Fabrication shops that weld frames and sheet assemblies in batches need a floor-standing six-axis welding robot arm. Skilled welders are scarce, and a human hand can't hold a laser seam steady over a metre of travel. The arm carries a laser or arc welding head and moves it along seams on both sides of a fixture.

It works two or three shifts a day among spatter, grinding dust and occasional splashes, which must not reach its drives. Its cables must be protected from spatter and survive the whole travel of every joint. The control cabinet exists: it has six servo outputs at 220 V and a 24 V supply, and it connects at the robot's foot. The shop's anchor pattern and the welding heads' mounting face are also fixed. A crane places the robot.

If power fails, the arm must stay where it is with its load. If the control fails, the three main joints must be held at the ends of their travel against the full torque of their own drives.

We expect to build 400 a year.

| Need | Target or limit |
|---|---|
| Payload | 20 kg, centre of mass up to 80 mm ahead of the tool face and 50 mm off its axis |
| Reach, vertical axis to wrist centre | 1718 mm |
| Repeatability at the tool face | ±0.06 mm |
| Turn on the foot | at least ±145°, at 170°/s |
| Speed of each wrist axis | at least 300°/s |
| Mass without tool | at most 270 kg |
| Space for the foot, sockets included, mating plugs not | 500 × 400 mm |
| Floor fixing | four M16 on a 280 mm square |
| Tool face | ISO 9409-1-63-4-M6 |

The designer's answer:

**What the stretched arm asks of the shoulder**

The worst resting pose is the arm straight out. I split the reach into 160 mm from the vertical axis to the shoulder, 750 mm of lower arm, and a forearm 788 mm long whose axis lies 180 mm above the elbow joint. 160 + 750 + √(788² + 180²) = 1718 mm.

The tool face sits 110 mm beyond the wrist centre, so the payload's centre can be 190 mm ahead of it. In line, that puts 20 kg at 998 mm from J3 and 1748 mm from J2. The payload alone gives 196 N × 1.748 m = 343 N m at J2. For the links I estimate 49 kg for the lower arm, 20 for the elbow with its drives, 11 for the forearm and 4 for the wrist. At levers of 0.35, 0.87, 1.35 and 1.59 m they add 547 N m, so J2 holds about 890 N m. The same sum at J3 is about 320 N m.

J2 gets a 121:1 cycloidal reducer rated at 1000 N m and a 3 kW motor. Its 11.5 N m × 121 is 1390 N m before losses, so the reducer sets the limit. J3 gets 105:1 and 1.5 kW, rated at 400 N m. A balancing spring or cylinder would unload J2, but it adds a wearing part and on this estimate the joint closes without one. Moving the J3 drive down to the shoulder with a parallel rod would save about 11.5 kg × 9.81 × 0.75 = 85 N m. I don't need that, and the rod brings more bearings and less folding.

The margin at J2 decides the materials. The forearm holds some 6 kg of cast aluminium. In iron it would weigh about 10 kg more and add 130 N m, which takes J2 past 1000. So elbow, forearm and wrist are A356 in T6. The lower arm is ductile iron. Its narrowest section is about 109 × 99 mm with walls of 9 to 10 mm. Taken as a plain box of that size, its bending under the payload lowers the tool by about 0.3 mm; aluminium would make that 0.6 mm. Base and turret are iron too, where mass costs no holding torque.

**Turning on the foot without cutting the cables**

Seven cables must rise through J1. A motor on the axis would block them, so the J1 motor stands 96 mm to one side. A 24-tooth pinion drives a 72-tooth gear on a hollow 36.75:1 reducer, 110:1 in all, round a tube with a 42 mm bore. At 195°/s the motor turns 3580 rpm, under its 5000 limit. The stretched arm has an inertia of roughly 150 kg m², so the peak of 1680 N m reaches that speed in about 0.3 s.

The price is backlash. Each gear is cut 0.08 mm thin, and 0.16 / 72 / 36.75 × 1828 gives 0.11 mm at the tool face when J1 reverses.

The cables lie in a loop inside the base drum, which takes up the turn. Two 28 mm conduits carry the trunks for the outer joints across J2 and J3. Between these the trunks run inside the lower arm, and from a junction in the elbow the wrist's leads pass through the hollow J4.

**A wrist on one cheek**

With the tool's centre 190 mm out and 50 mm aside, the lever is 196 mm and the moment about 41 N m with the wrist's own weight. J5 is rated at 44 N m and J4 at 51. J6 sees 196 N × 0.05 m = 10 N m against 25.

A fork would hold the wrist on both sides, but the second cheek would add 31 mm of width just where the head reaches into fixtures. I chose one cheek, because the J5 strain-wave unit has a crossed roller bearing, which takes tilting as well as thrust. Its maker must confirm it for 41 N m of tilting. Its motor lies in the forearm's belly and drives it by a toothed belt, 1:1 and then 80:1. J6 could be driven from the forearm through a second belt and bevel gears. I put a 58 mm frameless motor inside the wrist instead, with a 50:1 unit, so only wires cross J5. They cross the pulley in a fixed nylon trough and go down a plastic guard tube.

J4 has a 400 W motor beside the axis, 30:48 teeth and a hollow 55:1 reducer, 88:1 in all. Its bearing carries the whole forearm. At rest the tilting moment is about 210 N m against 550 allowed. Even the full peak of J3, 1029 N m, stays under its 1100 limit. Eight M6 screws on a 64 mm circle hold the forearm's root. At that peak the worst one takes 4 × 1029 / (8 × 0.064) = 8.0 kN, or 400 MPa. Class 8.8 gives about 10 kN of preload before scatter, so the joint may open and must be worked out anew with class 12.9.

**Ends of travel**

A dog on the turret meets a sleeved 20 mm pin on the base. 1680 N m at 178 mm is 9.4 kN, which acts 12 mm out and bends the pin to 144 MPa. J3 has a pin of the same size at a radius of 105 mm: 9.8 kN and 150 MPa. J2 has lugs on the arm and a block with two buffers, 116 mm from the axis: 21.6 kN. The arm's weight can add 320 and 970 N m, which makes 12.8 kN and 196 MPa at J3 and 30 kN at J2. Dowels take the shear under dog and block, at most 190 MPa.

**Making 400 sets a year**

The nine hollow links and covers are sand castings with 2 to 3 mm of stock on most machined faces. Die-casting tools for shapes this large and this cored don't pay at 400. Welded links would need many plates and stress relief before boring. Shafts, tubes and the tool flange are turned, and gears are hobbed and case-hardened. Box, caps and harness bracket are laser-cut steel. The trough over the pulley is sintered nylon, which needs no tool. Motors, reducers, bearings, seals and sockets are bought.

Lip seals and O-rings close the drives, and gaskets on fixed spacers close the two cast covers and the connector plate.

**Assembly and service**

The J1 reducer goes into the upturned turret. The turret is set on the base and bolted from below, through the hollow drum. Then come the J1 motor, the J2 reducer, the stop block, the lower arm and the J2 motor. The elbow is built on the bench with its reducers and J4 motor, then bolted to the arm. J3 motor, forearm tube, head, J5 unit, wrist body, belt and J6 follow. The forearm head's screws pass through threaded holes in its bulkhead, which are then plugged. Connector box and covers close last.

Each joint has a pair of slots that take a gauge key at zero. All reducers can be regreased except J5, which is greased for life. For the crane the arm is folded and hung from an eye on the shoulder and three M12 eye bolts in the turret. The load in each sling is still to be worked out, then proved by a test lift.

**Check against the brief**

- Payload: not shown yet. If the links weigh in proportion to a 240 kg robot, J2 holds about 970 of its 1000 N m. J2 and J5, at 41 of 44 N m, are the tightest drives. The links must be weighed; an overloaded drive needs lighter links or a larger reducer.
- Reach: met, 1718 mm.
- Repeatability: to be tested, as is how steadily the tool follows a metre of seam. The J1 gear backlash, 0.11 of the 0.12 mm allowed, is the first suspect, so seams should be approached from one side. If that isn't enough, the gears must be cut closer.
- Turn on the foot: met, ±165° at 195°/s. The stop acts near 169°.
- Wrist speed: met, 360°/s at J4 and J5 and 550°/s at J6. The motors turn at most 5280, 4800 and 4580 rpm, within their limits of 6000, 6000 and 5000.
- Mass: 240 kg estimated against 270; to be weighed.
- Foot: met, 330 mm wide and 427 mm long with the sockets.
- Floor: met, four 18 mm holes on 280 mm. With the arm upright, J2's peak of 2500 N m comes with about 2 kN sideways at a height of 410 mm and the arm's weight 160 mm ahead. Together they tip the base with about 3500 N m, or 5.7 kN on each of two bolts.
- Tool face: met, four M6 on 63 mm, a 40 mm bore and a 6 mm pin hole.
- Supply: met in voltage, 220 V motors and 24 V brakes. I have to ask the buyer whether the cabinet gives J2's peak of 30 A.
- Holding without power: every motor has a brake. With the links of a 240 kg robot, J2's must hold 970 / 121 = 8.0 N m, which the motor's maker has to confirm; to be tested.
- End stops: missed for a joint that runs in at full speed. Once it stands against its stop, pins, dowels and steel blocks hold the peak torques, and the elbow's cast lugs see 12.8 kN × 10 mm on 24 mm rounds, about 94 MPa against 165 at yield. The J2 buffers see 30 kN on 491 mm², 61 MPa, and will squash; they must be made larger, then tested. A crash at full speed bends a pin or ruins a buffer, which is then renewed. At J1 the stretched arm brings ½ × 150 × 3.4² = 870 J; stopped within 10 mm that is 87 kN, and a pin bent so far may let the dog past. Before release the stops of all three joints must be redrawn to hold the arm at full speed and load, and proved by a crash test. For each joint I still have to work out the distance in which the stop brings the arm to rest while the drive keeps pushing, and the force that this puts on pin or block, dog or lugs, castings and the reducer's bearing. The model doesn't have these redrawn stops yet. J4 to J6 have software limits only.
- Dust, splash and cable life: to be tested. The two conduits are the parts most exposed to spatter; if it burns them, they must get heat-proof sleeves. Drive life over three shifts has to be worked out from a welding cycle.
- Volume: the processes suit 400 a year.

design.py (build123d, millimetres) builds the pieces and their assembly, and ends with product, the parts list, where each made piece names the folder of its shop programs. Its other words: bodies: what moves as one, the first standing still; joins: how the copies of a body hold; joints: a tree, each at 0 in the pose drawn; couples: gears, screws, belts and cables; cables: drawn only; order: each copy with the way it comes from, and how far; show: about six seconds of the product at work; stands: false if it is held, hung or bolted down; mounted: what a wall, door or bench holds; yearly: how many are made in a year; spec: the ratings, loads, sizes and flows of such a product; drives: what moves each axis; tools: tool points with their payload. Part 1 of 4:

FILE: design.py
"""SR20-1700: six-axis welding robot, 20 kg payload, 1718 mm reach."""
import math
from dataclasses import dataclass, replace
from functools import cache

from build123d import *


def facing_x(x, y=0, z=0, way=1):
    return Plane((x, y, z), x_dir=(0, 1, 0), z_dir=(way, 0, 0))


def facing_y(y, x=0, z=0, way=1):
    return Plane((x, y, z), x_dir=(1, 0, 0), z_dir=(0, way, 0))


def facing_z(z, x=0, y=0, way=1):
    return Plane((x, y, z), x_dir=(1, 0, 0), z_dir=(0, 0, way))


def side(y):
    """A plane across y in which (u, v) reads as (x, z)."""
    return facing_y(y, way=-1)


def polar(radius, angle):
    return radius * math.cos(math.radians(angle)), radius * math.sin(math.radians(angle))


def ring(circle, count, start=0):
    return tuple(polar(circle / 2, start + 360 * k / count) for k in range(count))


def grid(u, v, at=(0, 0)):
    return tuple((at[0] + a * u / 2, at[1] + b * v / 2) for a, b in ((-1, -1), (1, -1), (1, 1), (-1, 1)))


def oblong(u, v, r=0, at=(0, 0)):
    return [(*corner, r) for corner in grid(u, v, at)]


def between(u0, u1, v0, v1, r=0):
    return oblong(u1 - u0, v1 - v0, r, ((u0 + u1) / 2, (v0 + v1) / 2))


def stepped(z, *steps):
    """The (diameter, z) line of a stepped round that starts at z; each step is (diameter, z of its end)."""
    line = []
    for d, end in steps:
        line += [(d, z), (d, end)]
        z = end
    return line


# ISO metric coarse threads and ISO 4762 heads
PITCH = {3: 0.5, 4: 0.7, 5: 0.8, 6: 1, 8: 1.25, 10: 1.5, 12: 1.75, 14: 2}
TAP_DRILL = {3: 2.5, 4: 3.3, 5: 4.2, 6: 5, 8: 6.8, 10: 8.5, 12: 10.2, 14: 12}
CLEARANCE = {3: 3.4, 4: 4.5, 5: 5.5, 6: 6.6, 8: 9, 10: 11, 12: 13.5}
HEAD = {3: 5.5, 4: 7, 5: 8.5, 6: 10, 8: 13, 10: 16, 12: 18}
COUNTERBORE = {3: 6.5, 4: 8, 5: 10, 6: 11, 8: 15, 10: 18, 12: 20}
HEX_KEY = {3: 2.5, 4: 3, 5: 4, 6: 5, 8: 6, 10: 8, 12: 10}
FINE = 1.5  # pitch of the threads for glands and sockets
DRILL_POINT, JIG_POINT = 140, 118
LEAD_IN = 0.5
EDGE_BREAK = 0.3  # on the open edges of the large castings' machined faces; the small pieces are tumbled
BEARING_GRIP, SMALL_BEARING_GRIP = 0.02, 0.01  # comes off each bore that a ring or dowel is pressed into
SHAFT_GRIP = 0.01  # k5, on each shaft in a bearing; the bearings have C3 clearance
RUBBER_GRIP = 0.4  # on the diameter of rubber that is pushed into a bore or onto a pin
PILOT_PLAY = 0.04  # comes off each spigot
KEY_PLAY = 0.04
PULLEY_KEY_PLAY = 0.15  # the bore centres the motor pulley and its set screw holds it; the key backs the screw up


@dataclass(frozen=True)
class Bolts:
    """Screws of one size across one joint face, whose normal points to their heads."""
    face: Plane
    spots: tuple
    size: int
    grip: float
    length: float
    sunk: float = 0  # depth of the counterbore
    gap: float = 0  # what lies between the face and the thread
    through: float = 0  # the wall that the thread runs right through
    standard: str = "ISO4762"

    def on(self, plane):
        return replace(self, face=Plane(plane.location * self.face.location))

    def places(self, height=0):
        return [self.face.location * Pos(u, v, height) for u, v in self.spots]

    @property
    def thread(self):
        return self.through + 2 * PITCH[self.size] if self.through else math.ceil(self.length - self.grip - self.gap + 1.5 * PITCH[self.size])

    @property
    def drilled(self):
        return self.thread + 2 * PITCH[self.size]


@dataclass(frozen=True)
class Seat:
    """A stepped bore under a face; each step is (diameter, depth)."""
    face: Plane
    steps: tuple


@dataclass(frozen=True)
class Mark:
    """A radial slot in a joint's face. At zero it lies opposite that of the next link, and a gauge key slides into both."""
    face: Plane
    toward: tuple
    span: tuple  # radii
    depth: float = 3

    @property
    def plane(self):
        return Plane(self.face.origin, x_dir=self.toward, z_dir=self.face.z_dir)


@dataclass(frozen=True)
class Gland:
    """A cable gland whose rubber insert grips and seals each lead; a lane is (diameter, u, v). It may also lock the end of a conduit."""
    thread: int
    lanes: tuple
    conduit: float = 0


@dataclass(frozen=True)
class Round:
    """A turned piece: its outside and its bore as (diameter, z) lines."""
    outside: list
    inside: list = ()
    chamfer: float = LEAD_IN


@dataclass(frozen=True)
class Gear:
    module: float
    teeth: int
    start: float
    end: float
    backlash: float = 0.08

    @property
    def pitch_d(self):
        return self.module * self.teeth

    @property
    def tip_d(self):
        return self.module * (self.teeth + 2)


@dataclass(frozen=True)
class Servo:
    """An AC servo with brake and encoder. Its flange lies on z = 0 and its shaft points to +z."""
    name: str
    frame: float
    pilot: tuple  # diameter, height
    circle: float
    screw: tuple  # size, flange thickness, length
    stator: float
    brake: tuple  # diameter, length
    encoder: tuple
    shaft: tuple  # diameter, shoulder, length
    key: tuple  # DIN 6885: width, height above the shaft
    sockets: tuple  # (plug size, out from the axis, ahead of it) for power and for signal
    grams: float
    hand: int = -1  # the way the sockets point

    @property
    def bolts(self):
        return Bolts(facing_z(0, way=-1), ring(self.circle, 4, 45), *self.screw)

    @property
    def mouths(self):
        """The faces of the angled power and signal sockets."""
        levels = (self.stator + self.brake[1] / 2, self.stator + self.brake[1] + 10)
        return [facing_y(self.hand * ahead, out, -level, self.hand) for (_, out, ahead), level in zip(self.sockets, levels)]

    def end_bolt(self, grip, length):
        """The screw in the shaft's end that holds a gear against the shoulder."""
        return Bolts(facing_z(self.shaft[2] + 1), ((0, 0),), 5 if self.shaft[0] < 16 else 6, grip, length, gap=1)


@dataclass(frozen=True)
class Reducer:
    """A reducer with its output bearing. Its output face lies on z = 0 and its input is on +z."""
    name: str
    ratio: float
    rim: tuple  # the case's flange: diameter, from, to
    case: tuple  # the case's body: diameter, from, to
    output: float
    bore: float
    case_bolts: Bolts
    output_bolts: Bolts
    drive: Round  # input gear or wave generator
    o_rings: tuple  # bores of the O-rings in the output face and in the case's flange
    grams: tuple  # case, output, input, each main bearing


# ---------------------------------------------------------------- axes
SHOULDER_X, SHOULDER_Z = 160, 410
ARM_LENGTH = 750
ELBOW_OFFSET = 180
FOREARM_LENGTH = 788
FLANGE_X = 110
POSE = {"J1": 0, "J2": -9, "J3": -6, "J4": 0, "J5": 0, "J6": 0}  # from lower arm upright, forearm square to it
TRAVEL = {"J1": (-165, 165), "J2": (-90, 155), "J3": (-200, 70), "J4": (-170, 170), "J5": (-120, 120), "J6": (-360, 360)}
FLOOR = Location()
FLIP = Rot(180, 0, 0)
ARM = Pos(SHOULDER_X, 0, SHOULDER_Z) * Rot(0, POSE["J2"], 0)  # origin on J2
ELBOW = ARM * Pos(0, 0, ARM_LENGTH) * Rot(0, POSE["J3"], 0) * Pos(0, 0, ELBOW_OFFSET)  # origin on J4, above J3
WRIST = ELBOW * Pos(FOREARM_LENGTH, 0, 0)  # origin where J4, J5 and J6 meet
STOCK = 3  # machining stock on castings
DRAFT = 1.5
CAST_ROUND = 1.5  # on cast edges that stand out where a hand passes
MARK_WIDTH, MARK_RUN_OUT = 5, 3  # the zero marks of all six axes
UP, DOWN, NEAR, FAR, FRONT, REAR = [0, 0, 1], [0, 0, -1], [0, -1, 0], [0, 1, 0], [1, 0, 0], [-1, 0, 0]

# ---------------------------------------------------------------- bought drives
SERVO_J1 = Servo("AC servo motor 2 kW 6.4 N m 3000 rpm, 5000 at most, frame 130, 24 V brake, thermal protector wired to its multi-turn encoder", 130, (110, 5), 145, (8, 12, 25),
                 90, (104, 36), (88, 38), (22, 10, 55), (8, 3), ((20, 70, 20), (10, 52, 10)), 8500)
SERVO_J2 = replace(SERVO_J1, name="AC servo motor 3 kW 11.5 N m 2500 rpm, 4000 at most, frame 130, 24 V brake, thermal protector wired to its multi-turn encoder",
                   stator=120, brake=(112, 32), encoder=(92, 32), sockets=((20, 76, 20), (10, 54, 10)), grams=11500)
SERVO_J3 = Servo("AC servo motor 1.5 kW 4.8 N m 3000 rpm, 5000 at most, frame 100, 24 V brake, thermal protector wired to its multi-turn encoder", 100, (95, 3), 115, (8, 10, 22),
                 92, (88, 32), (76, 33), (19, 8, 50), (6, 2.5), ((20, 58, 20), (10, 46, 10)), 5200)
SERVO_WRIST = Servo("AC servo motor 400 W 1.27 N m 3000 rpm, 6000 at most, frame 60, 24 V brake, thermal protector wired to its multi-turn encoder", 60, (50, 3), 70, (4, 6, 12),
                    60, (46, 24), (42, 34), (14, 6, 30), (5, 2), ((12, 23, 17), (10, 23, 17)), 1700, 1)
REDUCER_J1 = Reducer("hollow cycloidal reducer RV-100C, 36.75:1, 980 N m", 36.75, (250, 34, 57), (199, 6, 70), 176, 82,
                     Bolts(facing_z(57, way=-1), ring(232, 12, 15), 10, 23, 35), Bolts(facing_z(0, way=-1), ring(140, 9), 12, 24, 40),
                     Round(stepped(45, (81, 76), (104, 88), (70, 91)), stepped(45, (54, 91))), (100, 205), (5900, 11100, 1400, 550))
REDUCER_J2 = Reducer("cycloidal reducer RV-100N, 121:1, 1000 N m", 121, (208, 26, 50), (170, 6, 70), 150, 42,
                     Bolts(facing_z(50), ring(189, 16, 11.25), 10, 30, 45, sunk=11), Bolts(facing_z(0, way=-1), ring(114, 16), 10, 30, 45, sunk=4),
                     Round(stepped(12, (24, 30), (41, 81)), stepped(12, (7, 35), (22.04, 81))), (60, 174), (3650, 8000, 430, 460))
REDUCER_J3 = Reducer("cycloidal reducer RV-42N, 105:1, 412 N m", 105, (159, 18, 40), (126, 5, 64), 112, 36,
                     Bolts(facing_z(40), ring(143, 16, 11.25), 8, 37, 50, sunk=9), Bolts(facing_z(0, way=-1), ring(88, 16), 8, 18, 30, sunk=4),
                     Round(stepped(12, (20, 30), (35, 78)), stepped(12, (7, 35), (19.04, 78))), (50, 130), (1750, 3650, 280, 310))
REDUCER_J4 = Reducer("hollow cycloidal reducer size 115, 55:1, 130 N m, tilting moment 550 N m, 1100 at most", 55, (115, 12, 42), (98, 4, 42), 84, 38.1,
                     Bolts(facing_z(42, way=-1), ring(106, 12, 15), 4, 30, 40), Bolts(facing_z(0, way=-1), ring(64, 8, 22.5), 5, 10, 20, sunk=8),
                     Round(stepped(16, (44, 22), (38, 46), (60, 60), (38, 64)), stepped(16, (29, 64))), (44, 94), (1050, 1100, 450, 150))
REDUCER_J5 = Reducer("hollow strain wave reducer size 20 with crossed roller bearing, 80:1", 80, (90, 3, 20), (90, 3, 20), 66, 21,
                     Bolts(facing_z(20), ring(81, 8, 22.5), 4, 6, 12, sunk=4), Bolts(facing_z(0, way=-1), ring(50, 8, 22.5), 5, 10, 16, sunk=7),
                     Round(stepped(13, (50, 19), (34, 31), (29.96, 41)), stepped(13, (21, 41))), (58, 87), (440, 245, 165, 40))
REDUCER_J6 = Reducer("strain wave reducer size 20 with crossed roller bearing, 50:1", 50, (93, 5, 26), (93, 5, 26), 56, 0,
                     Bolts(facing_z(26, way=-1), ring(82, 8, 22.5), 4, 16, 30, sunk=5, gap=6), Bolts(facing_z(0, way=-1), ring(28, 6), 5, 14, 20, sunk=6),
                     Round(stepped(12, (48, 20)), stepped(12, (8.04, 20))), (16, 54), (690, 155, 100, 35))
BEARINGS = {"6812": (60, 78, 10, 110), "6800": (10, 19, 5, 5)}  # bore, outside, width, grams
SEALS = {"J1": (50, 65, 8), "J4": (90, 115, 9), "J4 rear": (26, 37, 7), "J6": (80, 95, 8), "J6 rear": (10, 19, 7)}  # ISO 6194 lip seals
SEAL_GRIP, LIP_GRIP = 0.2, 0.8
CORD, CORD_GROOVE = 1.5, (2.1, 1.15)  # O-rings; width and depth of their grooves
CORD_CHAMFER = 2  # on the case of J5: it squeezes the O-ring into the corner of the seat, outside the screws
PLUGS = {20: (1.5, 32), 12: (1, 16), 10: (1, 16)}  # thread: pitch, length; power and signal plugs never share a size
END_WASHERS = {"J1": (6.4, 28, 3), "J4": (5.3, 18, 2), "J6": (3.2, 9, 0.8)}

# ---------------------------------------------------------------- end stops of J1 to J3; they hold the drives' peak torque, and after a crash at speed the bent pin is renewed
BUFFER_D, BUFFER_LENGTH, BUFFER_STUD = 25, 8, (8, 10)
STOP_PIN, STOP_SLEEVE = (20, 40), (32, 20)  # ISO 2338 in a polyurethane sleeve
STOP_PIN_HOLE = (STOP_PIN[0] + BEARING_GRIP, STOP_PIN[1] - STOP_SLEEVE[1])
STOP_DOWEL = (10, 24)  # ISO 8734; two take the shear under the dog, and two under the block
STOP_DOWEL_TIGHT, STOP_DOWEL_FREE = ((STOP_DOWEL[0] + way * BEARING_GRIP, STOP_DOWEL[1] / 2 + 0.5) for way in (-1, 1))

# ---------------------------------------------------------------- harness
CONDUIT_D = 28
POWER_TRUNK, SIGNAL_TRUNK, ARM_EARTH = (13, -4.7, 0), (9, 6.8, 0), (4, 1.7, 7.3)
J2_GLAND = Gland(32, (POWER_TRUNK, SIGNAL_TRUNK, ARM_EARTH), CONDUIT_D)
J3_GLAND = Gland(32, (POWER_TRUNK, SIGNAL_TRUNK), CONDUIT_D)
TURRET_GLAND = Gland(32, ((10, 5.5, 3), (5, 3, -5), (10, -5.5, 3), (5, -3, -5)))  # power and signal of J1, then of J2
ELBOW_GLAND = Gland(25, ((8, -4, -2), (5, 3.5, -4.5), (6, 4.5, 2), (5, -1, 5)))  # power and signal of J3, then of J4
GLAND_THREAD, GLAND_HEX, GLAND_HEIGHT, LOCK_NUT = 10, 6, 24, 5
SPANNER, PORT_THREAD = {25: 30, 32: 36}, 17
WRIST_LANES = ((6, 0, 4), (5, 5.5, 0), (6, 0, -4), (5, -5.5, 0))  # through J4: power and signal of J5, then of J6

# ---------------------------------------------------------------- base
FOOT, FOOT_R, FOOT_LOW, FOOT_TOP, FOOT_PAD = 330, 22, 4, 15, 70
FOOT_PADS = [oblong(FOOT_PAD, FOOT_PAD, FOOT_R, spot) for spot in grid(FOOT - FOOT_PAD - 1, FOOT - FOOT_PAD - 1)]
ANCHOR_SPOTS, ANCHOR_D, ANCHOR_BOSS, ANCHOR_TOP = grid(280, 280), 18, 42, 17  # M16 floor bolts
FLOOR_DOWELS, FLOOR_DOWEL_D = grid(160, 306), 8
DRUM_D, DRUM_TOP_D, DRUM_TOP, DRUM_WALL = 310, 302, 234, 12
DECK_LOW, DECK_TOP, DECK_BOSS, DECK_UNDER, DECK_CORE = 156, 183, 200, 170, 42
PAD_X, PAD_WIDTH, PAD_TOP = -166, 222, 172
WINDOW_WIDTH, WINDOW_Z = 116, (46, 140)
J1_UNIT = facing_z(180)
BASE_SEAT = Seat(facing_z(DECK_TOP), ((REDUCER_J1.output, 3), (96, 5), (50, DECK_TOP - DECK_LOW)))  # its second step is the sump under the reducer
DRAIN_ANGLE, DRAIN_R, DRAIN_Z, DRAIN_D = 100, 42, 163, 8.5  # the old grease of J1 leaves the sump through the deck
J1_SUMP = facing_z(DECK_TOP - BASE_SEAT.steps[1][1], *polar(DRAIN_R, DRAIN_ANGLE))
GREASE = 10  # thread of the grease plugs; each reducer has a second one that lets the old grease out, but J5, which is greased for life
J1_DRAIN = Bolts(Plane((*polar(152.5, DRAIN_ANGLE), DRAIN_Z), x_dir=UP, z_dir=(*polar(1, DRAIN_ANGLE), 0)), ((0, 0),), 14, 0, 8)
DRAIN_STEP = 32
DRAIN_WAYS = ((J1_DRAIN.face, TAP_DRILL[J1_DRAIN.size], DRAIN_STEP), (J1_DRAIN.face.offset(-DRAIN_STEP), DRAIN_D, 84), (J1_SUMP, DRAIN_D, J1_SUMP.origin.Z - DRAIN_Z))
BASE_MARK = Mark(facing_z(DRUM_TOP), FAR, (143, DRUM_TOP_D / 2))
J1_STOP, J1_STOP_BOSS = facing_x(PAD_X, z=200, way=-1), (40, 45)
CABLE_TUBE = Round(stepped(-6, (80, 0), (49.96, 174)), stepped(-6, (42, 174)), 1)
TUBE_BOLTS = Bolts(facing_z(DECK_LOW, way=-1), ring(66, 4, 45), 5, 6, 16)
TUBE_O_RING = BASE_SEAT.steps[2][0]
WINDOW = between(-WINDOW_WIDTH / 2, WINDOW_WIDTH / 2, *WINDOW_Z, 14)
BASE_CLAMP_AT, BASE_CLAMP, BASE_CLAMP_GRIP = facing_x(PAD_X + 2), 10, 1  # a rubber block that shuts the window and grips the cables

# connector box
SHEET, BEND_R = 1.52, 1.5
BOX_WIDTH, BOX_Z, BOX_DEPTH, BOX_TAB = 170, (28, 168), 62, 20
BOX_HEIGHT = BOX_Z[1] - BOX_Z[0]
BOX_MIDDLE, BOX_CORNER = sum(BOX_Z) / 2, 0.15  # the corners close to this gap and are welded
BOX_AT = facing_x(PAD_X - BOX_DEPTH, z=BOX_MIDDLE)
BOX_BOLTS = Bolts(facing_x(PAD_X, z=BOX_MIDDLE, way=-1), grid(BOX_WIDTH + 24, 100), 6, SHEET, 12)
BOX_WINDOW = (126, 102)
PLATE, TAPPED_PLATE = 3.04, 4.76
GASKET, GASKET_SHEET, GASKET_BAND = 1.2, 1.5, (1.6, 6)  # the gap that the spacers leave, and the rubber squeezed into it
GASKET_EYE = 2.8  # rubber round each spacer
PANEL = (152, 126)  # connector plate
PANEL_BOLTS = Bolts(facing_z(0, way=-1), grid(140, 114), 4, TAPPED_PLATE, 10, gap=GASKET)
POWER_AT, POWER_CUTOUT, POWER_FLANGE = (38, 0), (35, 86), (43, 113)  # Han 16B bulkhead housing
POWER_BOLTS = Bolts(facing_z(-TAPPED_PLATE, *POWER_AT, way=-1), grid(32, 103), 4, 4, 8, through=TAPPED_PLATE)
SIGNAL_AT, SIGNAL_D, SIGNAL_NOSE, SIGNAL_FLANGE = (-36, -33), 24, 27, 32  # square-flange receptacle of shell size 15
SIGNAL_BOLTS = Bolts(facing_z(-TAPPED_PLATE, *SIGNAL_AT, way=-1), grid(25, 25), 3, 3, 6, through=TAPPED_PLATE)
SOCKET_RECESS, SOCKET_SEAL = 0.8, 1  # the gasket under each socket's flange
LOCK_WASHER, LUG = (8, 4.3, 0.5), 1
EARTH_BOLT = Bolts(facing_z(0), ((4, -44),), 4, LUG + LOCK_WASHER[2], 6, through=TAPPED_PLATE)
BASE_EARTH_BOLT = Bolts(facing_x(PAD_X, 71, BOX_MIDDLE, -1), ((0, 0),), EARTH_BOLT.size, EARTH_BOLT.grip, 8)  # no paint under any earth lug
BOX_LANES = {"J2 power": (10, 38, 28), "J1 power": (10, 38, 12), "power trunk": (13, 38, -4), "arm earth": (4, 38, -18),
             "J1 signal": (5, -31, -25), "J2 signal": (5, -41, -31), "signal trunk": (9, -33, -40)}  # from the sockets' backs to the base clamp
BOARD, BOARD_AT, BOARD_HOLES, STANDOFF = (72, 60, 1.6), (-24, 18), grid(62, 50), 10
BOARD_PLUG, CELL_ROWS = (0, -23), (10, -8)
HOLDER_HOLES, HOLDER_HOLE_D = ((-23.25, 6), (23.25, -6)), 2.64  # Keystone 2460 AA holder; the rivets in these holes are left out
BOARD_BOLTS = Bolts(facing_z(STANDOFF - TAPPED_PLATE, *BOARD_AT), BOARD_HOLES, 3, BOARD[2], 6)

# ---------------------------------------------------------------- turret
RING_D, SKIRT_D, RING_LOW, RING_PARTING, RING_TOP = 326, 316, 237, 250, 263
BOSS_D, BOSS_TOP = 204, 326
GUARD_ANGLES, GUARD_TOP, GUARD_WALL = (184, 262), (356, 392), 10
TAIL, TAIL_TOP = (-164, -66, -70, 24), 307  # the block at the rear: x and y from, to
TAIL_LIP_X, TAIL_LIP_TOP = TAIL[0] - 3, RING_TOP + 2
RING_HOLES, RING_HOLE_D = [polar(146, angle) for angle in (48, 78, 162, 216, 306)], 6.6  # for clamping
RING_PAD, RING_PAD_TOP = (-4, 50, -149, -116), 266
RING_RELIEF, RING_RELIEF_Z = (-180, -42, -180, -101), RING_PARTING + 1  # room for the arm's back until the stop of J2 has bottomed
RING_RAMP = [(-48, RING_TOP - 5), (-10, RING_TOP + 0.5), (-48, RING_TOP + 0.5)]
# Four slings lift the robot, folded to J2 = 0 and J3 = 70: from the shoulder's eye and from eye bolts in these holes
LIFTING_HOLES = [Bolts(facing_z(TAIL_TOP), ((-138, -22),), 12, 0, 20), *(Bolts(facing_z(top), (polar(135, angle),), 12, 0, 20, through=top - RING_LOW)
                                                                         for top, angle in ((RING_TOP, 63), (RING_PAD_TOP, 279)))]
NOSE_X, NOSE_WIDTH = 186, 100
NOSE = between(120, NOSE_X, -NOSE_WIDTH / 2, NOSE_WIDTH / 2, 4)
SHOULDER_D, SHOULDER_Y = 230, (-58, 45)
EYE_TOP, EYE_Y, EYE_HOLE, EYE_THICK = 560, -16, 10, 12
EYE_PAD_TOP = SHOULDER_Z + SHOULDER_D / 2 + 8
EYE_AT = facing_y(EYE_Y + EYE_THICK / 2, SHOULDER_X, EYE_TOP - 13)
J1_PINION, CENTRE_GEAR = Gear(2, 24, 24, 46), Gear(2, 72, 7, 27)
J1_MOTOR_ANGLE, J1_MOTOR_Z = 120, 330
J1_MOTOR_XY = polar((J1_PINION.pitch_d + CENTRE_GEAR.pitch_d) / 2, J1_MOTOR_ANGLE)
J1_MOTOR = Plane((*J1_MOTOR_XY, J1_MOTOR_Z), x_dir=(*polar(1, J1_MOTOR_ANGLE + 90), 0), z_dir=(0, 0, -1))
J1_PAD_FACE = Plane(J1_MOTOR.origin, J1_MOTOR.x_dir, (0, 0, 1))
J1_PAD, GEAR_ROOM, BOSS_CORE = 136, (162, 298), 46
J1_PAD_FOOT = oblong(J1_PAD + 4, J1_PAD + 4, 24)
J1_MOTOR_SEAT = Seat(facing_z(J1_MOTOR_Z, *J1_MOTOR_XY), ((SERVO_J1.pilot[0], 6), (62, 67)))
J1_CASE_SEAT = Seat(facing_z(RING_LOW, way=-1), ((REDUCER_J1.case[0], 15),))
J1_BEARING_SEAT = Seat(facing_z(GEAR_ROOM[1], way=-1), ((78 + BEARING_GRIP, 10), (73, 11), (65, 20), (54, 32)))  # the bearing's outer ring slides in
J1_PINION_BLANK = Round(stepped(0, (36, J1_PINION.start), (J1_PINION.tip_d, J1_PINION.end)), stepped(0, (22.02, J1_PINION.end)))
CENTRE_GEAR_BLANK = Round(stepped(0, (104, CENTRE_GEAR.start), (CENTRE_GEAR.tip_d, CENTRE_GEAR.end), (64, 30), (60 + SHAFT_GRIP, 40)), stepped(0, (70.04, 4), (53, 40)))
CENTRE_GEAR_AT = J1_UNIT.offset(88)
CENTRE_GEAR_BOLTS = Bolts(facing_z(0), ring(90, 6), 5, 19, 25, sunk=8)
J2_UNIT = facing_y(-66, SHOULDER_X, SHOULDER_Z)
J2_MOTOR = Plane((SHOULDER_X, 25, SHOULDER_Z), x_dir=(0, 0, -1), z_dir=(0, -1, 0))
J2_CASE_SEAT = Seat(facing_y(SHOULDER_Y[0], SHOULDER_X, SHOULDER_Z, -1), ((REDUCER_J2.rim[0], 42), (172, 63)))
J2_MOTOR_SEAT = Seat(facing_y(SHOULDER_Y[1], SHOULDER_X, SHOULDER_Z), ((212, 20), (SERVO_J2.pilot[0], 41)))
TURRET_MARKS = (Mark(J1_CASE_SEAT.face, FAR, (143, SKIRT_D / 2 + 1)), Mark(J2_CASE_SEAT.face, FRONT, (100, SHOULDER_D / 2)))
DOG, DOG_TONGUE = (28, 90, 18), (16, 36, 50)
DOG_AT = facing_z(RING_LOW, NOSE_X - DOG[0] / 2, way=-1)
DOG_BOLTS, DOG_DOWELS = Bolts(facing_z(0), ((0, -33), (0, 33)), 10, 7, 20, sunk=11), ((0, -13), (0, 13))
STOP_BLOCK, STOP_Z, STOP_PAD_LOW = (54, 38, 44), 288, 268
STOP_PAD_X = (SHOULDER_X - 34, SHOULDER_X + 28)
STOP_AT = facing_y(SHOULDER_Y[0], SHOULDER_X, STOP_Z, -1)
STOP_BOLTS, STOP_DOWELS = Bolts(facing_z(0), ((-14, -8), (14, -8)), 10, 33, 45, sunk=11), ((-17, 8), (17, 8))
J2_BUFFERS = [Bolts(facing_x(way * STOP_BLOCK[0] / 2, 6, STOP_BLOCK[2] - BUFFER_D / 2, way), ((0, 0),), BUFFER_STUD[0], 0, BUFFER_STUD[1]) for way in (-1, 1)]
BRACKET = (48, 90, 20)  # harness bracket: width, height, foot
BRACKET_AT = Plane((0, 0, BOSS_TOP), x_dir=(*polar(1, J1_MOTOR_ANGLE + 90), 0), z_dir=(0, 0, 1))
BRACKET_X, BRACKET_NOSE, BRACKET_R = 62, 32, 3
BRACKET_PORTS, BRACKET_PORT_D = (36, -8), J2_GLAND.thread + 0.5  # for the conduit and for the motors' leads
BRACKET_FACES = [Plane(BRACKET_AT.location * Pos(x, 0, BRACKET[1]) * Rot(0, 0, -90)) for x in BRACKET_PORTS]
BRACKET_BOLTS = Bolts(facing_z(0), ((BRACKET_X + 12, -15), (BRACKET_X + 12, 15)), 5, PLATE, 12)
J1_GREASE = Bolts(facing_z(BOSS_TOP), (polar(62, 290),), GREASE, 0, 10, through=BOSS_TOP - GEAR_ROOM[1])
J2_GREASE = Bolts(facing_y(25, SHOULDER_X, SHOULDER_Z), ring(148, 2), GREASE, 0, 10, through=20)

# ---------------------------------------------------------------- lower arm: z along it, y across
ARM_IN, ARM_PARTING, ARM_WALL, ARM_COVE = -104, -110, 9, 17
ARM_ROWS = [(12, -80, 72, -203), (80, -110, 56, -203), (160, -128, 25, -203), (240, -137, 0, -203), (320, -138, -16, -203),
            (400, -137, -23, -203), (480, -131, -22, -203), (555, -122, -12, -203), (620, -110, 8, -199), (685, -97, 42, -172),
            (745, -79, 76, -137), (790, -56, 56, -129)]  # z, rear, front, outer face
HUB_D, HUB_OUT, HUB_RING, HUB_FACE = 172, -205, (200, -76), -62
POCKET_D, POCKET_FLOOR, LOBE_AT, LOBE_D = 152, -128, (-48, 120), 80
TOP_HUB_D, TOP_HUB_CROWN, TOP_HUB_OUT, TOP_HUB_FACE = 158, 126, -131, -79
SCOOP = [(-82, 636, 24), (-20, 636, 36), (50, 752, 0), (-54, 752, 0)]
CLAMP_BOSSES, CLAMP_BOSS, CLAMP_TOP = ((-76, 269), (-72, 525)), (46, 30), -212
CLAMP_BOSS_FOOT, CLAMP_BOSS_HEIGHT, CLAMP_BOSS_DRAFT = oblong(*CLAMP_BOSS, CLAMP_BOSS[1] / 2 - 1), 12, 5
CLAMP_HOLES = Bolts(side(CLAMP_TOP), tuple((x + dx, z) for x, z in CLAMP_BOSSES for dx in (-10, 10)), 6, 0, 8)
J2_STOPS, LUG_Y = (TRAVEL["J2"][0] - 0.5, TRAVEL["J2"][1] + 0.5), -82  # where the lugs on the hub come to lie flat on their buffers
J2_LUG = [(0, -68), (0, -127, 3), (13, -122, 6), (36, -46)]  # from the buffer's face, and from the axis
J2_REAR_LUG = [*J2_LUG[:2], (40, -107, 6), J2_LUG[3]]  # it stands out past the arm's back, so a broad heel carries it onto the arm
ARM_HOLLOW = (148, 658)
ARM_PORTS = [facing_y(ARM_IN, *spot) for spot in ((-40, 145), (-76, 390))]  # the upper one lies outside all that the elbow sweeps
ARM_PORT_DEPTH = ARM_IN - POCKET_FLOOR + 1
ARM_EARTH_BOLT = Bolts(facing_y(POCKET_FLOOR, -62, 126, -1), ((0, 0),), EARTH_BOLT.size, EARTH_BOLT.grip, 8)
ARM_HOLES, ARM_HOLE_D = ((-70, 100), (-24, 112), (-70, 650)), 6.6  # for clamping
HUB_SEAT = Seat(facing_y(HUB_FACE), ((REDUCER_J2.output, 4),))
TOP_HUB_SEAT = Seat(facing_y(TOP_HUB_FACE, z=ARM_LENGTH), ((REDUCER_J3.output, 3),))
ARM_MARKS = (Mark(HUB_SEAT.face, FRONT, (88, HUB_RING[0] / 2)), Mark(TOP_HUB_SEAT.face, REAR, (66, TOP_HUB_D / 2)))
CAP_SEATS = [Seat(side(POCKET_FLOOR), ((144, PLATE),)), Seat(facing_y(TOP_HUB_OUT, z=ARM_LENGTH, way=-1), ((116, PLATE),))]
CAP_BOLTS = [Bolts(seat.face.offset(-PLATE), ((0, 0),), 4, PLATE, 12, standard="ISO10642") for seat in CAP_SEATS]
CAP_RECESSES = ((138, -100), (108, -104))  # diameter, floor
J3_STOP_R, J3_STOP_ANGLE, J3_STOP_Y, J3_STOP_BOSS = 105, -106, -86, 42
J3_STOP = facing_y(J3_STOP_Y, polar(J3_STOP_R, J3_STOP_ANGLE)[0], ARM_LENGTH + polar(J3_STOP_R, J3_STOP_ANGLE)[1])
CAP_PLAY = 0.6
HOOD_D, HOOD_HEIGHT, HOOD_WALL, HOOD_DOOR = 72, 66, 3, (46, 48)
SHUT_OFF = 4  # the lean of the door's jambs, on which the mould's halves close
HOOD_AT = facing_y(POCKET_FLOOR, *LOBE_AT, -1)
HOOD_BOLTS = Bolts(facing_z(0), (polar(44, -82), polar(44, -54)), 4, 4, 12)

# ---------------------------------------------------------------- elbow: x along J4, J3 below the origin
BARREL_D, BARREL_Y = 176, (-76, 50)
NECK_ANGLE, NECK_HALF, ELBOW_WALL = 43, 44, 7
NECK_ROWS = [(10, -83, 40), (65, -85, 20), (120, -85, 5), (175, -85, -5), (230, -85, -9), (285, -85, -12)]  # along, front, rear
J3_LUG_ANGLES, J3_LUG_D, J3_LUG_Y, J3_LUG_RIB = (38, -20), 24, -82, (36, 64)
J3_WEB_D, J3_WEB_Y = 196, -54  # the rib that runs from lug to lug
CASE_OUTLINE = [(92, 68, 14), (186, 80, 14), (218, 62, 14), (222, -8, 14), (182, -58, 14), (132, -58, 14), (88, 8, 14)]
CROWN_OUTLINE = [(110, 60, 10), (172, 65, 10), (191, 48, 10), (190, -8, 10), (166, -37, 10), (139, -37, 10), (106, 10, 10)]
SEAM_Y, CROWN_Y, CASE_FAR = -68, -100, 25
CHIN = [(112, -30, 0), (146, -113, 14), (203, -92, 0), (203, -30, 0)]
CHIN_HALF = 52
ROOM = [(103, 57, 8), (152, 63, 8), (152, -46, 6), (138, -46, 6), (103, 4, 8)]
J4_WALL, J4_FRONT, J4_RING_D, J4_BARREL_D = 158, 262, 138, 152
J4_PINION, J4_GEAR = Gear(1.5, 30, 8, 25), Gear(1.5, 48, 0, 14)
J4_MOTOR_Y = (J4_PINION.pitch_d + J4_GEAR.pitch_d) / 2
J4_MOTOR = Plane((J4_WALL, J4_MOTOR_Y, 0), x_dir=(0, 0, -1), z_dir=(1, 0, 0))
J4_BLOCK_HALF, J4_BLOCK_Y = 40, J4_MOTOR_Y + 36  # the block that carries the motor
J4_UNIT = facing_x(246, way=-1)
J4_SEAT = Seat(facing_x(J4_FRONT), ((REDUCER_J4.rim[0], 58), (88, 92), (37, 101), (28, 111)))
J4_MOTOR_SEAT = Seat(facing_x(J4_WALL, J4_MOTOR_Y, way=-1), ((SERVO_WRIST.pilot[0], 39),))
J4_PINION_BLANK = Round(stepped(0, (24, J4_PINION.start), (J4_PINION.tip_d, J4_PINION.end)), stepped(0, (14.02, J4_PINION.end)))
J4_GEAR_BLANK = Round(stepped(0, (J4_GEAR.tip_d, J4_GEAR.end)), stepped(0, (38.04, J4_GEAR.end)))
J4_GEAR_AT = J4_UNIT.offset(60)
J4_GEAR_BOLTS = Bolts(facing_z(0), ring(51, 6), 4, 9, 16, sunk=5)
J4_GREASE = Bolts(facing_z(82, 196), ((0, 0),), GREASE, 0, 10, through=20)
J4_VENT = Bolts(facing_y(67.5, 244), ((0, 0),), GREASE, 0, 8, through=11)  # between reducer and seal
J4_GREASE_WAY, J4_CORE = (6, 44), 22
J3_UNIT = facing_y(-82, z=-ELBOW_OFFSET)
J3_MOTOR = Plane((0, 4, -ELBOW_OFFSET), x_dir=(-1, 0, 1), z_dir=(0, -1, 0))
J3_CASE_SEAT = Seat(facing_y(BARREL_Y[0], z=-ELBOW_OFFSET, way=-1), ((REDUCER_J3.rim[0], 34), (128, 59)))
J3_MOTOR_SEAT = Seat(facing_y(BARREL_Y[1], z=-ELBOW_OFFSET), ((162, 46), (SERVO_J3.pilot[0], 68)))
J3_GREASE = Bolts(facing_y(4, z=-ELBOW_OFFSET), ring(114, 2, 135), GREASE, 0, 10, through=21)
ELBOW_MARKS = (Mark(J3_CASE_SEAT.face, REAR, (76, BARREL_D / 2 - 2)), Mark(J4_SEAT.face, UP, (61, J4_RING_D / 2 + 1)))
PORT_Y, PORT_FACE, PORT_CORE = CHIN_HALF - 2, 42, 24
ELBOW_PORTS = ((facing_y(PORT_Y, 157, -76), J3_GLAND, 34), (facing_y(PORT_Y, 122, -120), ELBOW_GLAND, 20))  # face, gland, depth
LEAD_BOSS = 38
COVER_WALL, COVER_PARTING = 4, SEAM_Y - GASKET + 2
ELBOW_COVER_BOLTS = Bolts(side(SEAM_Y), ((102, 59), (180, 70), (209, 55), (212, -5), (177, -48), (98, 14)), 4, 5 + GASKET, 12, sunk=31)
SNOUT_AT, SNOUT_ANGLE, SNOUT = (136, -4), 222, (52, 58, 80)  # width, depth, length
SNOUT_PLANE = Plane((SNOUT_AT[0], CROWN_Y - 2 + SNOUT[1] / 2, SNOUT_AT[1]), x_dir=(0, 1, 0), z_dir=(polar(1, SNOUT_ANGLE)[0], 0, polar(1, SNOUT_ANGLE)[1]))
SNOUT_FLOOR = SNOUT[2] - 14  # the snout is blind, as its mouth faces the stop pin of J3
USER_PORT, USER_THREAD, USER_SEAT, USER_DEPTH = facing_x(91, -25, 41, -1), 20, 30, 20  # the welding head's socket, in the rear wall
JUNCTION = (44, 26, 62)
JUNCTION_BOLTS = Bolts(facing_y(CASE_FAR - 13, 128, 41, -1), ((-14, 0), (14, 0)), 4, 4, 10)
BONDING_BOLT = Bolts(facing_y(JUNCTION_BOLTS.face.origin.Y, 120, -4, -1), ((0, 0),), EARTH_BOLT.size, EARTH_BOLT.grip, 8)  # earths the elbow

# ---------------------------------------------------------------- forearm tube: x along J4
ROOT_X, SPLIT_X, TUBE_WALL = 264, 526, 6
TUBE_ROWS = [(ROOT_X, 68, 68, 68, 68, 2), (298, 69, 68, 76, 67, 2), (350, 68, 65, 74, 65, 2.1), (410, 67, 62, 70, 64, 2.2),
             (470, 68, 59, 69, 63, 2.3), (SPLIT_X, 72, 58, 72, 61, 2.4)]  # x, near, far, below, above, fullness
ROOT_WALL, TUBE_RING = 12, 18
TUBE_PANEL, PANEL_CREASE = (-3, 2, 3, 3, 3, 3), (32, 18)  # how far the near flank is raised at each row, and the height of its upper edge at both ends
SLEEVE = Round(stepped(-2, (94, 3), (SEALS["J4"][0], 18), (44, 22)), stepped(-2, (REDUCER_J4.output + PILOT_PLAY, 0), (26, 22)))
SLEEVE_AT = facing_x(J4_UNIT.origin.X)
ROOT_SEAT = Seat(facing_x(ROOT_X, way=-1), ((44.04, ROOT_WALL + 1),))
ROOT_MARK = Mark(ROOT_SEAT.face, UP, (58, TUBE_ROWS[0][4]))
ROOT_BOLTS = Bolts(facing_x(ROOT_X), ring(64, 8), 6, ROOT_WALL, 22)
ROOT_DOWEL, DOWEL, DOWEL_DEPTH = polar(39, 11), (5, 12), 7  # ISO 2338
DOWEL_TIGHT, DOWEL_FREE = DOWEL[0] - BEARING_GRIP, DOWEL[0] + BEARING_GRIP
J4_GUARD = Round(stepped(-3, (30, 0), (25.96, 112)), stepped(-3, (21, 112)))
J4_GUARD_X = 268
SPLIT_SEAT = Seat(facing_x(SPLIT_X), ((76, TUBE_RING + 1),))
SPLIT_BOLTS = Bolts(facing_x(SPLIT_X), ring(88, 6, 30), 6, 12, 22)
SPLIT_DOWEL = (-48, 0)
HARNESS_CLAMP = (SPLIT_SEAT.steps[0][0] + 2 * RUBBER_GRIP, SPLIT_X - 17, SPLIT_X - 7)  # outside, from, to

# ---------------------------------------------------------------- forearm head: x along J4, origin at the wrist centre
HEAD_X = SPLIT_X - FOREARM_LENGTH
CHEEK_IN, CHEEK_OUT, BELLY_FAR, CHEEK_R = -51, -82, 54, 52
CHEEK = [(-246, 13, 8), (-140, 20, 200), (CHEEK_R, 63, 50), (CHEEK_R, -50, 50), (-100, -58, 200), (-205, -80, 60), (-246, -80, 8)]
HEAD_SCOOP = [(-166, 70), (-158, 22), (-122, -22), (-50, CHEEK_IN)]
CHEEK_FACE = between(HEAD_SCOOP[-1][0], 80, -80, 80)  # the cheek's inside is milled where the J6 housing sweeps close over it
BULKHEAD, HEAD_BORE, SPIGOT_LENGTH = (-170, -163), 62, 4
HEAD_CAST_X = HEAD_X - SPIGOT_LENGTH - STOCK
BELT_TEETH, BELT_PITCH, BELT_WIDTH, BELT_Y = 30, 5, 9, -86  # HTD 5M
J5_MOTOR_AT, J5_MOTOR_Y, BELT_FLOOR = (-202, -35), -72, -59
J5_MOTOR = facing_y(J5_MOTOR_Y, *J5_MOTOR_AT, -1)
BELT_ANGLE = math.degrees(math.atan2(J5_MOTOR_AT[1], J5_MOTOR_AT[0]))
J5_UNIT = side(-52)
J5_SEAT = Seat(facing_y(CHEEK_IN), ((REDUCER_J5.rim[0], 21), (40, 32)))
HEAD_MARK = Mark(J5_SEAT.face, UP, (41, CHEEK_R + 1))
MOTOR_PLATE, PLATE_SLOT = [(-33, -31, 6), (31, -31, 6), (44, -14, 12), (68, -14, 6), (68, 31, 6), (-33, 31, 6)], 4
J5_MOTOR_BOLTS = replace(SERVO_WRIST.bolts, length=10, through=TAPPED_PLATE)
PLATE_BOLTS = Bolts(J5_MOTOR, grid(18, 24, (51, 6)), 5, TAPPED_PLATE, 12)
ACCESS_PLUGS = Bolts(facing_x(BULKHEAD[1]), SPLIT_BOLTS.spots, 14, 0, 8, through=BULKHEAD[1] - BULKHEAD[0])  # the head screws pass through their holes
PULLEY_D = round(BELT_TEETH * BELT_PITCH / math.pi - 1.14, 1)
GROOVE_D, GROOVE_DEPTH = 3.3, 2.2  # the HTD groove as one arc
MOTOR_PULLEY = Round(stepped(0, (52, 2), (PULLEY_D, 13), (26, 20)), stepped(0, (14.02, 20)))
WRIST_PULLEY = Round(stepped(0, (52, 2), (PULLEY_D, 13)), stepped(0, (30, 13)))
PULLEY_SCREW_Z = 6
COVER_TOP, COVER_STEP = -109, -97
COVER_FIELD, FIELD_INSET, FIELD_HEIGHT = [(*CHEEK[0][:2], 44), *CHEEK[1:5], (CHEEK[0][0], -88, 44)], 8.5, 1  # the raised field on the cover
SIDE_COVER_BOLTS = Bolts(side(CHEEK_OUT), ((-237, 4), (-150, 11), (-66, 28), (35, 25), (35, -25), (-52, -47), (-122, -54), (-237, -71)), 3, 19 + GASKET, 25, sunk=9)
J5_GUARD = Round(stepped(0, (25.9, 2), (19.6, 49)), stepped(0, (16.5, 49)))  # its flange lies between wrist body and reducer, and it runs on past the pulley
J5_GUARD_AT = J5_UNIT.offset(-J5_GUARD.outside[1][1])
BRIDGE_AT = Plane(side(CHEEK_OUT).location * Rot(0, 0, BELT_ANGLE))  # a fixed trough between the belt's runs carries the leads of J6 over the pulley
BRIDGE_X, BRIDGE_Z, BRIDGE_HALF, BRIDGE_WALL, BRIDGE_FOOT = (-14, 86), (15.5, 22), 14, 2, (29, 55)
BRIDGE_BOLTS = Bolts(facing_z(0), ((50, -6), (50, 6)), 3, 4, 10, sunk=13.5)
J6_BLOCK, J6_BLOCK_AT = (32, 42, 12.5), facing_y(BELT_FLOOR, -102, -15, -1)  # the sockets of J6, under the side cover
J6_SOCKETS = ((12, facing_z(J6_BLOCK[2], 0, 5)), (10, facing_z(J6_BLOCK[2], 0, -10)))
J6_BLOCK_BOLTS = Bolts(facing_z(0), ((-11, -3), (11, -3)), 3, 3.5, 8, sunk=9)

# ---------------------------------------------------------------- wrist
BODY_HALF, BODY_FRONT, COLLAR_D, COLLAR_X, COLLAR_FLAT = 42, 52, 114, 37, -48
WRIST_HUB_Y = -54
WRIST_HUB_SEAT = Seat(side(WRIST_HUB_Y), ((REDUCER_J5.output + PILOT_PLAY, 2), (26, 4), (19, 20)))
WRIST_POCKET = Seat(facing_y(BODY_HALF), ((62, 77),))
WRIST_BORE, WRIST_CORE = Seat(facing_x(BODY_FRONT), ((64, 46),)), 50
WRIST_MARKS = (Mark(WRIST_HUB_SEAT.face, UP, (37, BODY_HALF + 2), 10), Mark(WRIST_BORE.face, UP, (51, COLLAR_D / 2)))
LID_D = 82
LID_BOLTS = Bolts(facing_y(BODY_HALF), ring(73, 4, 45), 3, SHEET, 8, standard="ISO7380")
J6_UNIT = facing_x(84, way=-1)
J6_SHIELD = Round(stepped(49, (40, 55), (64, 58), (26, 63)), stepped(49, (19.02, 55), (17, 56), (19, 63)))  # its lip seal keeps the grease from motor and brake
J6_HOUSING = Round(stepped(8, (64 - PILOT_PLAY, BODY_FRONT), (100, 92)),
                   stepped(8, (19 - SMALL_BEARING_GRIP, 13), (17, 14.2), (50, 18), (58.04, 55), (64.04, 58), (93, 84), (95, 92)))
J6_STATOR, J6_MAGNET = (58, 33, 18, 48), (32, 14.04, 20, 46)  # outside, bore, from, to
J6_SHAFT = Round(stepped(-22, (6, -9), (8, 7), (10 + SHAFT_GRIP, 13), (14, 49.5), (10 + SHAFT_GRIP, 64), (8, 71.5)), chamfer=0.3)
J6_FLATS = ((-9, 7), (64, 71.5))
J6_END_BOLT = Bolts(facing_z(72), ((0, 0),), 3, END_WASHERS["J6"][2], 6, gap=0.5)  # holds the wave generator on its shoulder
J6_FLAT = 3.3
J6_LEAD_HOLE = ((-24.5, 0), 8)
BRAKE, ENCODER = (42, -9, 8), (34, -24, -9)  # diameter, from, to
BRAKE_BOLTS = Bolts(facing_z(8, way=-1), ring(33, 3, 90), 3, 12, 16, sunk=5, through=6.2)
J6_EARTH_BOLT = Bolts(facing_z(BRAKE[2], way=-1), ((8, -26.3),), EARTH_BOLT.size, EARTH_BOLT.grip, 6)
ENCODER_BOLTS = Bolts(facing_z(-9, way=-1), ring(26, 2), 3, 15, 20)
TOOL_FLANGE = Round(stepped(-3, (80, 26)), stepped(-3, (REDUCER_J6.output + PILOT_PLAY, 0), (TAP_DRILL[12], 20), (40, 26)))  # ISO 9409-1-63-4-M6
J6_GREASE = Bolts(facing_z(20), ((0, 0),), 12, 0, 12, through=20)
TOOL_BOLTS = Bolts(facing_z(26), ring(63, 8, 90)[1:], 6, 0, 9)  # the standard's four, and three between them
J6_VENT, J6_VENT_WAY = replace(TOOL_BOLTS, spots=TOOL_BOLTS.spots[3:4], length=6), (4, 30)  # one is drilled on through, and plugged
FLANGE_MARK = Mark(TOOL_BOLTS.face, (0, 1, 0), (37, 40), 10)
TOOL_PIN = ((0, 31.5), 6, 8)


# ================================================================ features
def outline(corners, at=Plane.XY):
    """A face through corners (u, v) or (u, v, r): r > 0 rounds the corner, r < 0 chamfers it."""
    points = [Vector(c[0], c[1]) for c in corners]
    cuts = []
    for k, (p, corner) in enumerate(zip(points, corners)):
        r = corner[2] if len(corner) > 2 else 0
        a, b = (points[k - 1] - p).normalized(), (points[(k + 1) % len(points)] - p).normalized()
        half = math.radians(a.get_angle(b)) / 2
        leg = r / math.tan(half) if r > 0 else -r
        cuts.append((p + a * leg, p + (a + b).normalized() * (r / math.sin(half) - r) if r > 0 else None, p + b * leg))
    edges = []
    for (start, middle, end), after in zip(cuts, cuts[1:] + cuts[:1]):
        if middle is not None:
            edges.append(Edge.make_three_point_arc(start, middle, end))
        elif (end - start).length > 1e-6:
            edges.append(Edge.make_line(start, end))
        if (after[0] - end).length > 1e-6:
            edges.append(Edge.make_line(end, after[0]))
    face = Face(Wire(edges))
    return at.location * (face if face.normal_at().Z > 0 else -face)


def inset(corners, by):
    """The same rounded outline, moved inward."""
    points = [Vector(c[0], c[1]) for c in corners]
    hand = math.copysign(1, sum(p.cross(q).Z for p, q in zip(points, points[1:] + points[:1])))
    moved = []
    for k, (p, corner) in enumerate(zip(points, corners)):
        a, b = (p - points[k - 1]).normalized(), (points[(k + 1) % len(points)] - p).normalized()
        q = p + Vector(-a.Y - b.Y, a.X + b.X) * (hand * by / (1 + a.dot(b)))
        r = corner[2] if len(corner) > 2 else 0
        moved.append((q.X, q.Y, max(r - math.copysign(1, hand * a.cross(b).Z) * by, 2) if r else 0))
    return moved


def prism(corners, at, length, draft=0, mode=Mode.ADD):
    """An outline drawn out along the plane's normal; with draft it narrows on its way."""
    if draft:
        return loft([outline(corners, at), outline(inset(corners, abs(length) * math.tan(math.radians(draft))), at.offset(length))], ruled=True, mode=mode)
    return extrude(outline(corners, at), length, dir=at.z_dir, mode=mode)


def spun(line, at=Plane.XY, mode=Mode.ADD):
    """A body of revolution about the plane's normal; the line's points are (diameter, z) or (diameter, z, corner)."""
    section = outline([(p[0] / 2, *p[1:]) for p in line], Plane(at.origin, x_dir=at.x_dir, z_dir=-at.y_dir))
    return revolve(section, Axis(at.origin, at.z_dir), mode=mode)


def drum(d, z0, z1, at=Plane.XY, draft=0, edge=0, mode=Mode.ADD):
    """A cylinder of diameter d at z0; with draft it narrows toward z1, where edge rounds or chamfers it."""
    return spun([(0, z0), (d, z0), (d - 2 * abs(z1 - z0) * math.tan(math.radians(draft)), z1, edge), (0, z1)], at, mode)

def section_of(piece):
    """A turned piece's half section, with a chamfer at each outer corner that has room for one."""
    ends = [(0, piece.outside[0][1]), (0, piece.outside[-1][1])]
    line = [*piece.outside, *reversed(piece.inside or ends)]
    points = [Vector(d / 2, z) for d, z in line]
    corners = []
    for k, p in enumerate(points):
        a, b = p - points[k - 1], points[(k + 1) % len(points)] - p
        room = min(a.length, b.length) > 2.5 * piece.chamfer
        corners.append((*line[k], -piece.chamfer if p.X and room and a.cross(b).Z > 0 else 0))
    return corners


def turned(piece, at=Plane.XY, mode=Mode.ADD):
    return spun(section_of(piece), at, mode)


def cut_at(places, line):
    """Cuts a round hole of this (diameter, z) line at each place."""
    section = outline([(0, line[0][1]), *((d / 2, z) for d, z in line), *([(0, line[-1][1])] if line[-1][0] else [])], Plane.XZ)
    tool = Solid.revolve(section, 360, Axis.Z)
    add([place * tool for place in places], mode=Mode.SUBTRACT)


def point_of(d, angle=DRILL_POINT):
    return d / 2 / math.tan(math.radians(angle / 2))


def drill(places, d, depth, angle=DRILL_POINT):
    cut_at(places, [(d, 0.5), (d, -depth), (0, -depth - point_of(d, angle))])


def before_reaming(d):
    """The stock drill under a reamer: in tenths up to 13, then in sixty-fourths of an inch."""
    return round(d - 0.2, 1) if d < 13 else round(int(d / 25.4 * 64) * 25.4 / 64, 3)


def ream(places, d, depth):
    core = before_reaming(d)
    cut_at(places, [*stepped(0.5, (d, -depth), (core, -depth - 1)), (0, -depth - 1 - point_of(core))])


def tap(bolts):
    core = TAP_DRILL[bolts.size]
    cut_at(bolts.places(-bolts.gap), [*stepped(0.5, (bolts.size, -bolts.thread), (core, -bolts.drilled)), (0, -bolts.drilled - point_of(core))])


def clear(bolts):
    """Clearance holes, with their counterbores or countersinks."""
    d, top = CLEARANCE[bolts.size], bolts.grip
    if bolts.standard == "ISO10642":
        cut_at(bolts.places(), [(d, -0.5), (d, top - (2.3 * bolts.size - d) / 2), (2.3 * bolts.size, top)])
    elif bolts.sunk:
        cut_at(bolts.places(), stepped(-0.5, (d, top), (COUNTERBORE[bolts.size], top + bolts.sunk + 0.5)))
    else:
        cut_at(bolts.places(), stepped(-0.5, (d, top + 0.5)))


def bore(seat):
    line = stepped(0, *((d, -depth) for d, depth in seat.steps))
    mouth = line[0][0] + 2 * LEAD_IN
    cut_at([seat.face.location], [(mouth, 0), (line[0][0], -LEAD_IN), *line[1:]])


def port(face, size, depth):
    """A hole right through a wall, with a fine thread in its mouth."""
    cut_at([face.location], stepped(0.5, (size, -PORT_THREAD), (size - FINE, -depth)))


def zero_marks(*marks):
    for mark in marks:
        prism(between(mark.span[0], mark.span[1] + MARK_RUN_OUT, -MARK_WIDTH / 2, MARK_WIDTH / 2, 2), mark.plane.offset(0.5), -mark.depth - 0.5, mode=Mode.SUBTRACT)


def at_spots(plane, spots):
    return [plane.location * Pos(*spot) for spot in spots]


def cored(*seats):
    """The diameters that a core leaves for the steps of these seats."""
    return [d - 2 * STOCK for seat in seats for d, _ in seat.steps]


def skim(region, at, height=8):
    """A machined face: takes off what stands above the plane, within a diameter or an outline."""
    if isinstance(region, list):
        prism(region, at, height, mode=Mode.SUBTRACT)
    else:
        drum(region, 0, height, at, mode=Mode.SUBTRACT)


def blend(part, radius, *near):
    """Rounds the seam that the last feature has left, or only its edges that lie nearest to these points."""
    seam = part.edges(Select.NEW)
    fillet([min(seam, key=lambda edge: edge.distance_to(point)) for point in near] or seam, radius)


def o_ring_groove(inside, face):
    spun(between(inside, inside + 2 * CORD_GROOVE[0], -CORD_GROOVE[1], 0), face, Mode.SUBTRACT)


def keyway(servo, z0, z1, play=0.0, mode=Mode.SUBTRACT):
    width, proud = servo.key
    prism(between(0, servo.shaft[0] / 2 + proud + 3 * play, -(width + play) / 2, (width + play) / 2), facing_z(z0), z1 - z0, mode=mode)


def tooth_gaps(gear):
    """Involute gaps of 20 degrees, the first centred on +x."""
    m, pitch, alpha = gear.module, gear.pitch_d / 2, math.radians(20)
    base, root, tip = pitch * math.cos(alpha), pitch - 1.25 * m, pitch + 1.2 * m
    involute = lambda r: math.tan(a := math.acos(min(base / r, 1))) - a
    half = lambda r: math.degrees((math.pi * m / 2 + gear.backlash) / (2 * pitch) - involute(pitch) + involute(r))
    foot = root + 0.3 * m
    flank = [polar(r, half(r)) for r in (foot + (tip - foot) * k / 6 for k in range(7))]
    with BuildSketch() as gap:
        with BuildLine():
            Spline(flank)
            Spline([(x, -y) for x, y in flank])
            Line(flank[-1], (flank[-1][0], -flank[-1][1]))
            ThreePointArc(flank[0], (root, 0), (flank[0][0], -flank[0][1]))
        make_face()
    return [Rot(0, 0, 360 * k / gear.teeth) * gap.face() for k in range(gear.teeth)]


def hob(gear):
    extrude([Pos(0, 0, gear.start) * gap for gap in tooth_gaps(gear)], gear.end - gear.start, dir=(0, 0, 1), mode=Mode.SUBTRACT)


# ================================================================ castings: each has an outside, the room that its cores leave, and its machining
@cache
def base_outside():
    top = DRUM_TOP + STOCK
    with BuildPart() as part:
        prism(oblong(FOOT, FOOT, FOOT_R), facing_z(FOOT_LOW), FOOT_TOP - FOOT_LOW, 3)
        for pad in FOOT_PADS:
            prism(pad, facing_z(FOOT_LOW), -FOOT_LOW - STOCK, 3)
        for spot in ANCHOR_SPOTS:
            drum(ANCHOR_BOSS, FOOT_TOP - 1, ANCHOR_TOP + 2, facing_z(0, *spot), 8)
            blend(part, 3)
        well = DRUM_TOP_D - 2 * DRUM_WALL
        spun([(0, FOOT_TOP - 1), (DRUM_D + 14, FOOT_TOP - 1), (DRUM_D, FOOT_TOP + 3, 5), (DRUM_TOP_D, top), (well, top), (well - 4, DECK_TOP - 12, 6),
              (DECK_BOSS + 2, DECK_TOP - 12, 6), (DECK_BOSS, DECK_TOP + STOCK), (0, DECK_TOP + STOCK)])
        blend(part, 8)
        prism(between(PAD_X - 6, -100, -PAD_WIDTH / 2, PAD_WIDTH / 2, 5), facing_z(FOOT_LOW), PAD_TOP - FOOT_LOW, 1.1)
        blend(part, 4, *((-DRUM_D / 3, way * PAD_WIDTH / 2, PAD_TOP / 2) for way in (-1, 1)))
        prism(between(PAD_X - 2, -144, -J1_STOP_BOSS[0] / 2, J1_STOP_BOSS[0] / 2, 3), facing_z(PAD_TOP - 1), J1_STOP_BOSS[1], 1.1)
        blend(part, 4)
    return part.part


@cache
def base_room():
    with BuildPart() as part:
        inside = DRUM_D - 2 * DRUM_WALL
        spun([(0, -40), (inside - 4, -40), (inside, FOOT_LOW), (inside - 6, DECK_LOW - STOCK, 8), (0, DECK_LOW - STOCK)])
        drum(DECK_CORE, DECK_LOW - 10, DECK_TOP + 25, draft=DRAFT)
        prism(WINDOW, facing_x(-100), -90)
    return part.part


def make_base():
    with BuildPart() as part:
        add(base_outside())
        add(base_room(), mode=Mode.SUBTRACT)
        skim(oblong(FOOT + 20, FOOT + 20), facing_z(0, way=-1))
        skim(DRUM_D, facing_z(DRUM_TOP))
        skim(DECK_BOSS + 10, facing_z(DECK_TOP))
        skim(DECK_UNDER, facing_z(DECK_LOW, way=-1))
        skim(oblong(FOOT, 2 * DRUM_TOP + 10), facing_x(PAD_X, way=-1))
        bore(BASE_SEAT)
        for spot in ANCHOR_SPOTS:
            skim(ANCHOR_BOSS + 2, facing_z(ANCHOR_TOP, *spot))
        drill([Pos(*spot, ANCHOR_TOP) for spot in ANCHOR_SPOTS], ANCHOR_D, ANCHOR_TOP + 1)
        drill([Pos(*spot, FOOT_TOP) for spot in FLOOR_DOWELS], FLOOR_DOWEL_D, FOOT_TOP + 1)
        clear(REDUCER_J1.output_bolts.on(J1_UNIT))
        o_ring_groove(TUBE_O_RING, TUBE_BOLTS.face)
        ream([J1_STOP.location], *STOP_PIN_HOLE)
        for face, d, depth in DRAIN_WAYS:
            drill([face.location], d, depth, JIG_POINT)
        for bolts in (TUBE_BOLTS, BOX_BOLTS, BASE_EARTH_BOLT, J1_DRAIN):
            tap(bolts)
        zero_marks(BASE_MARK)
    return part.part
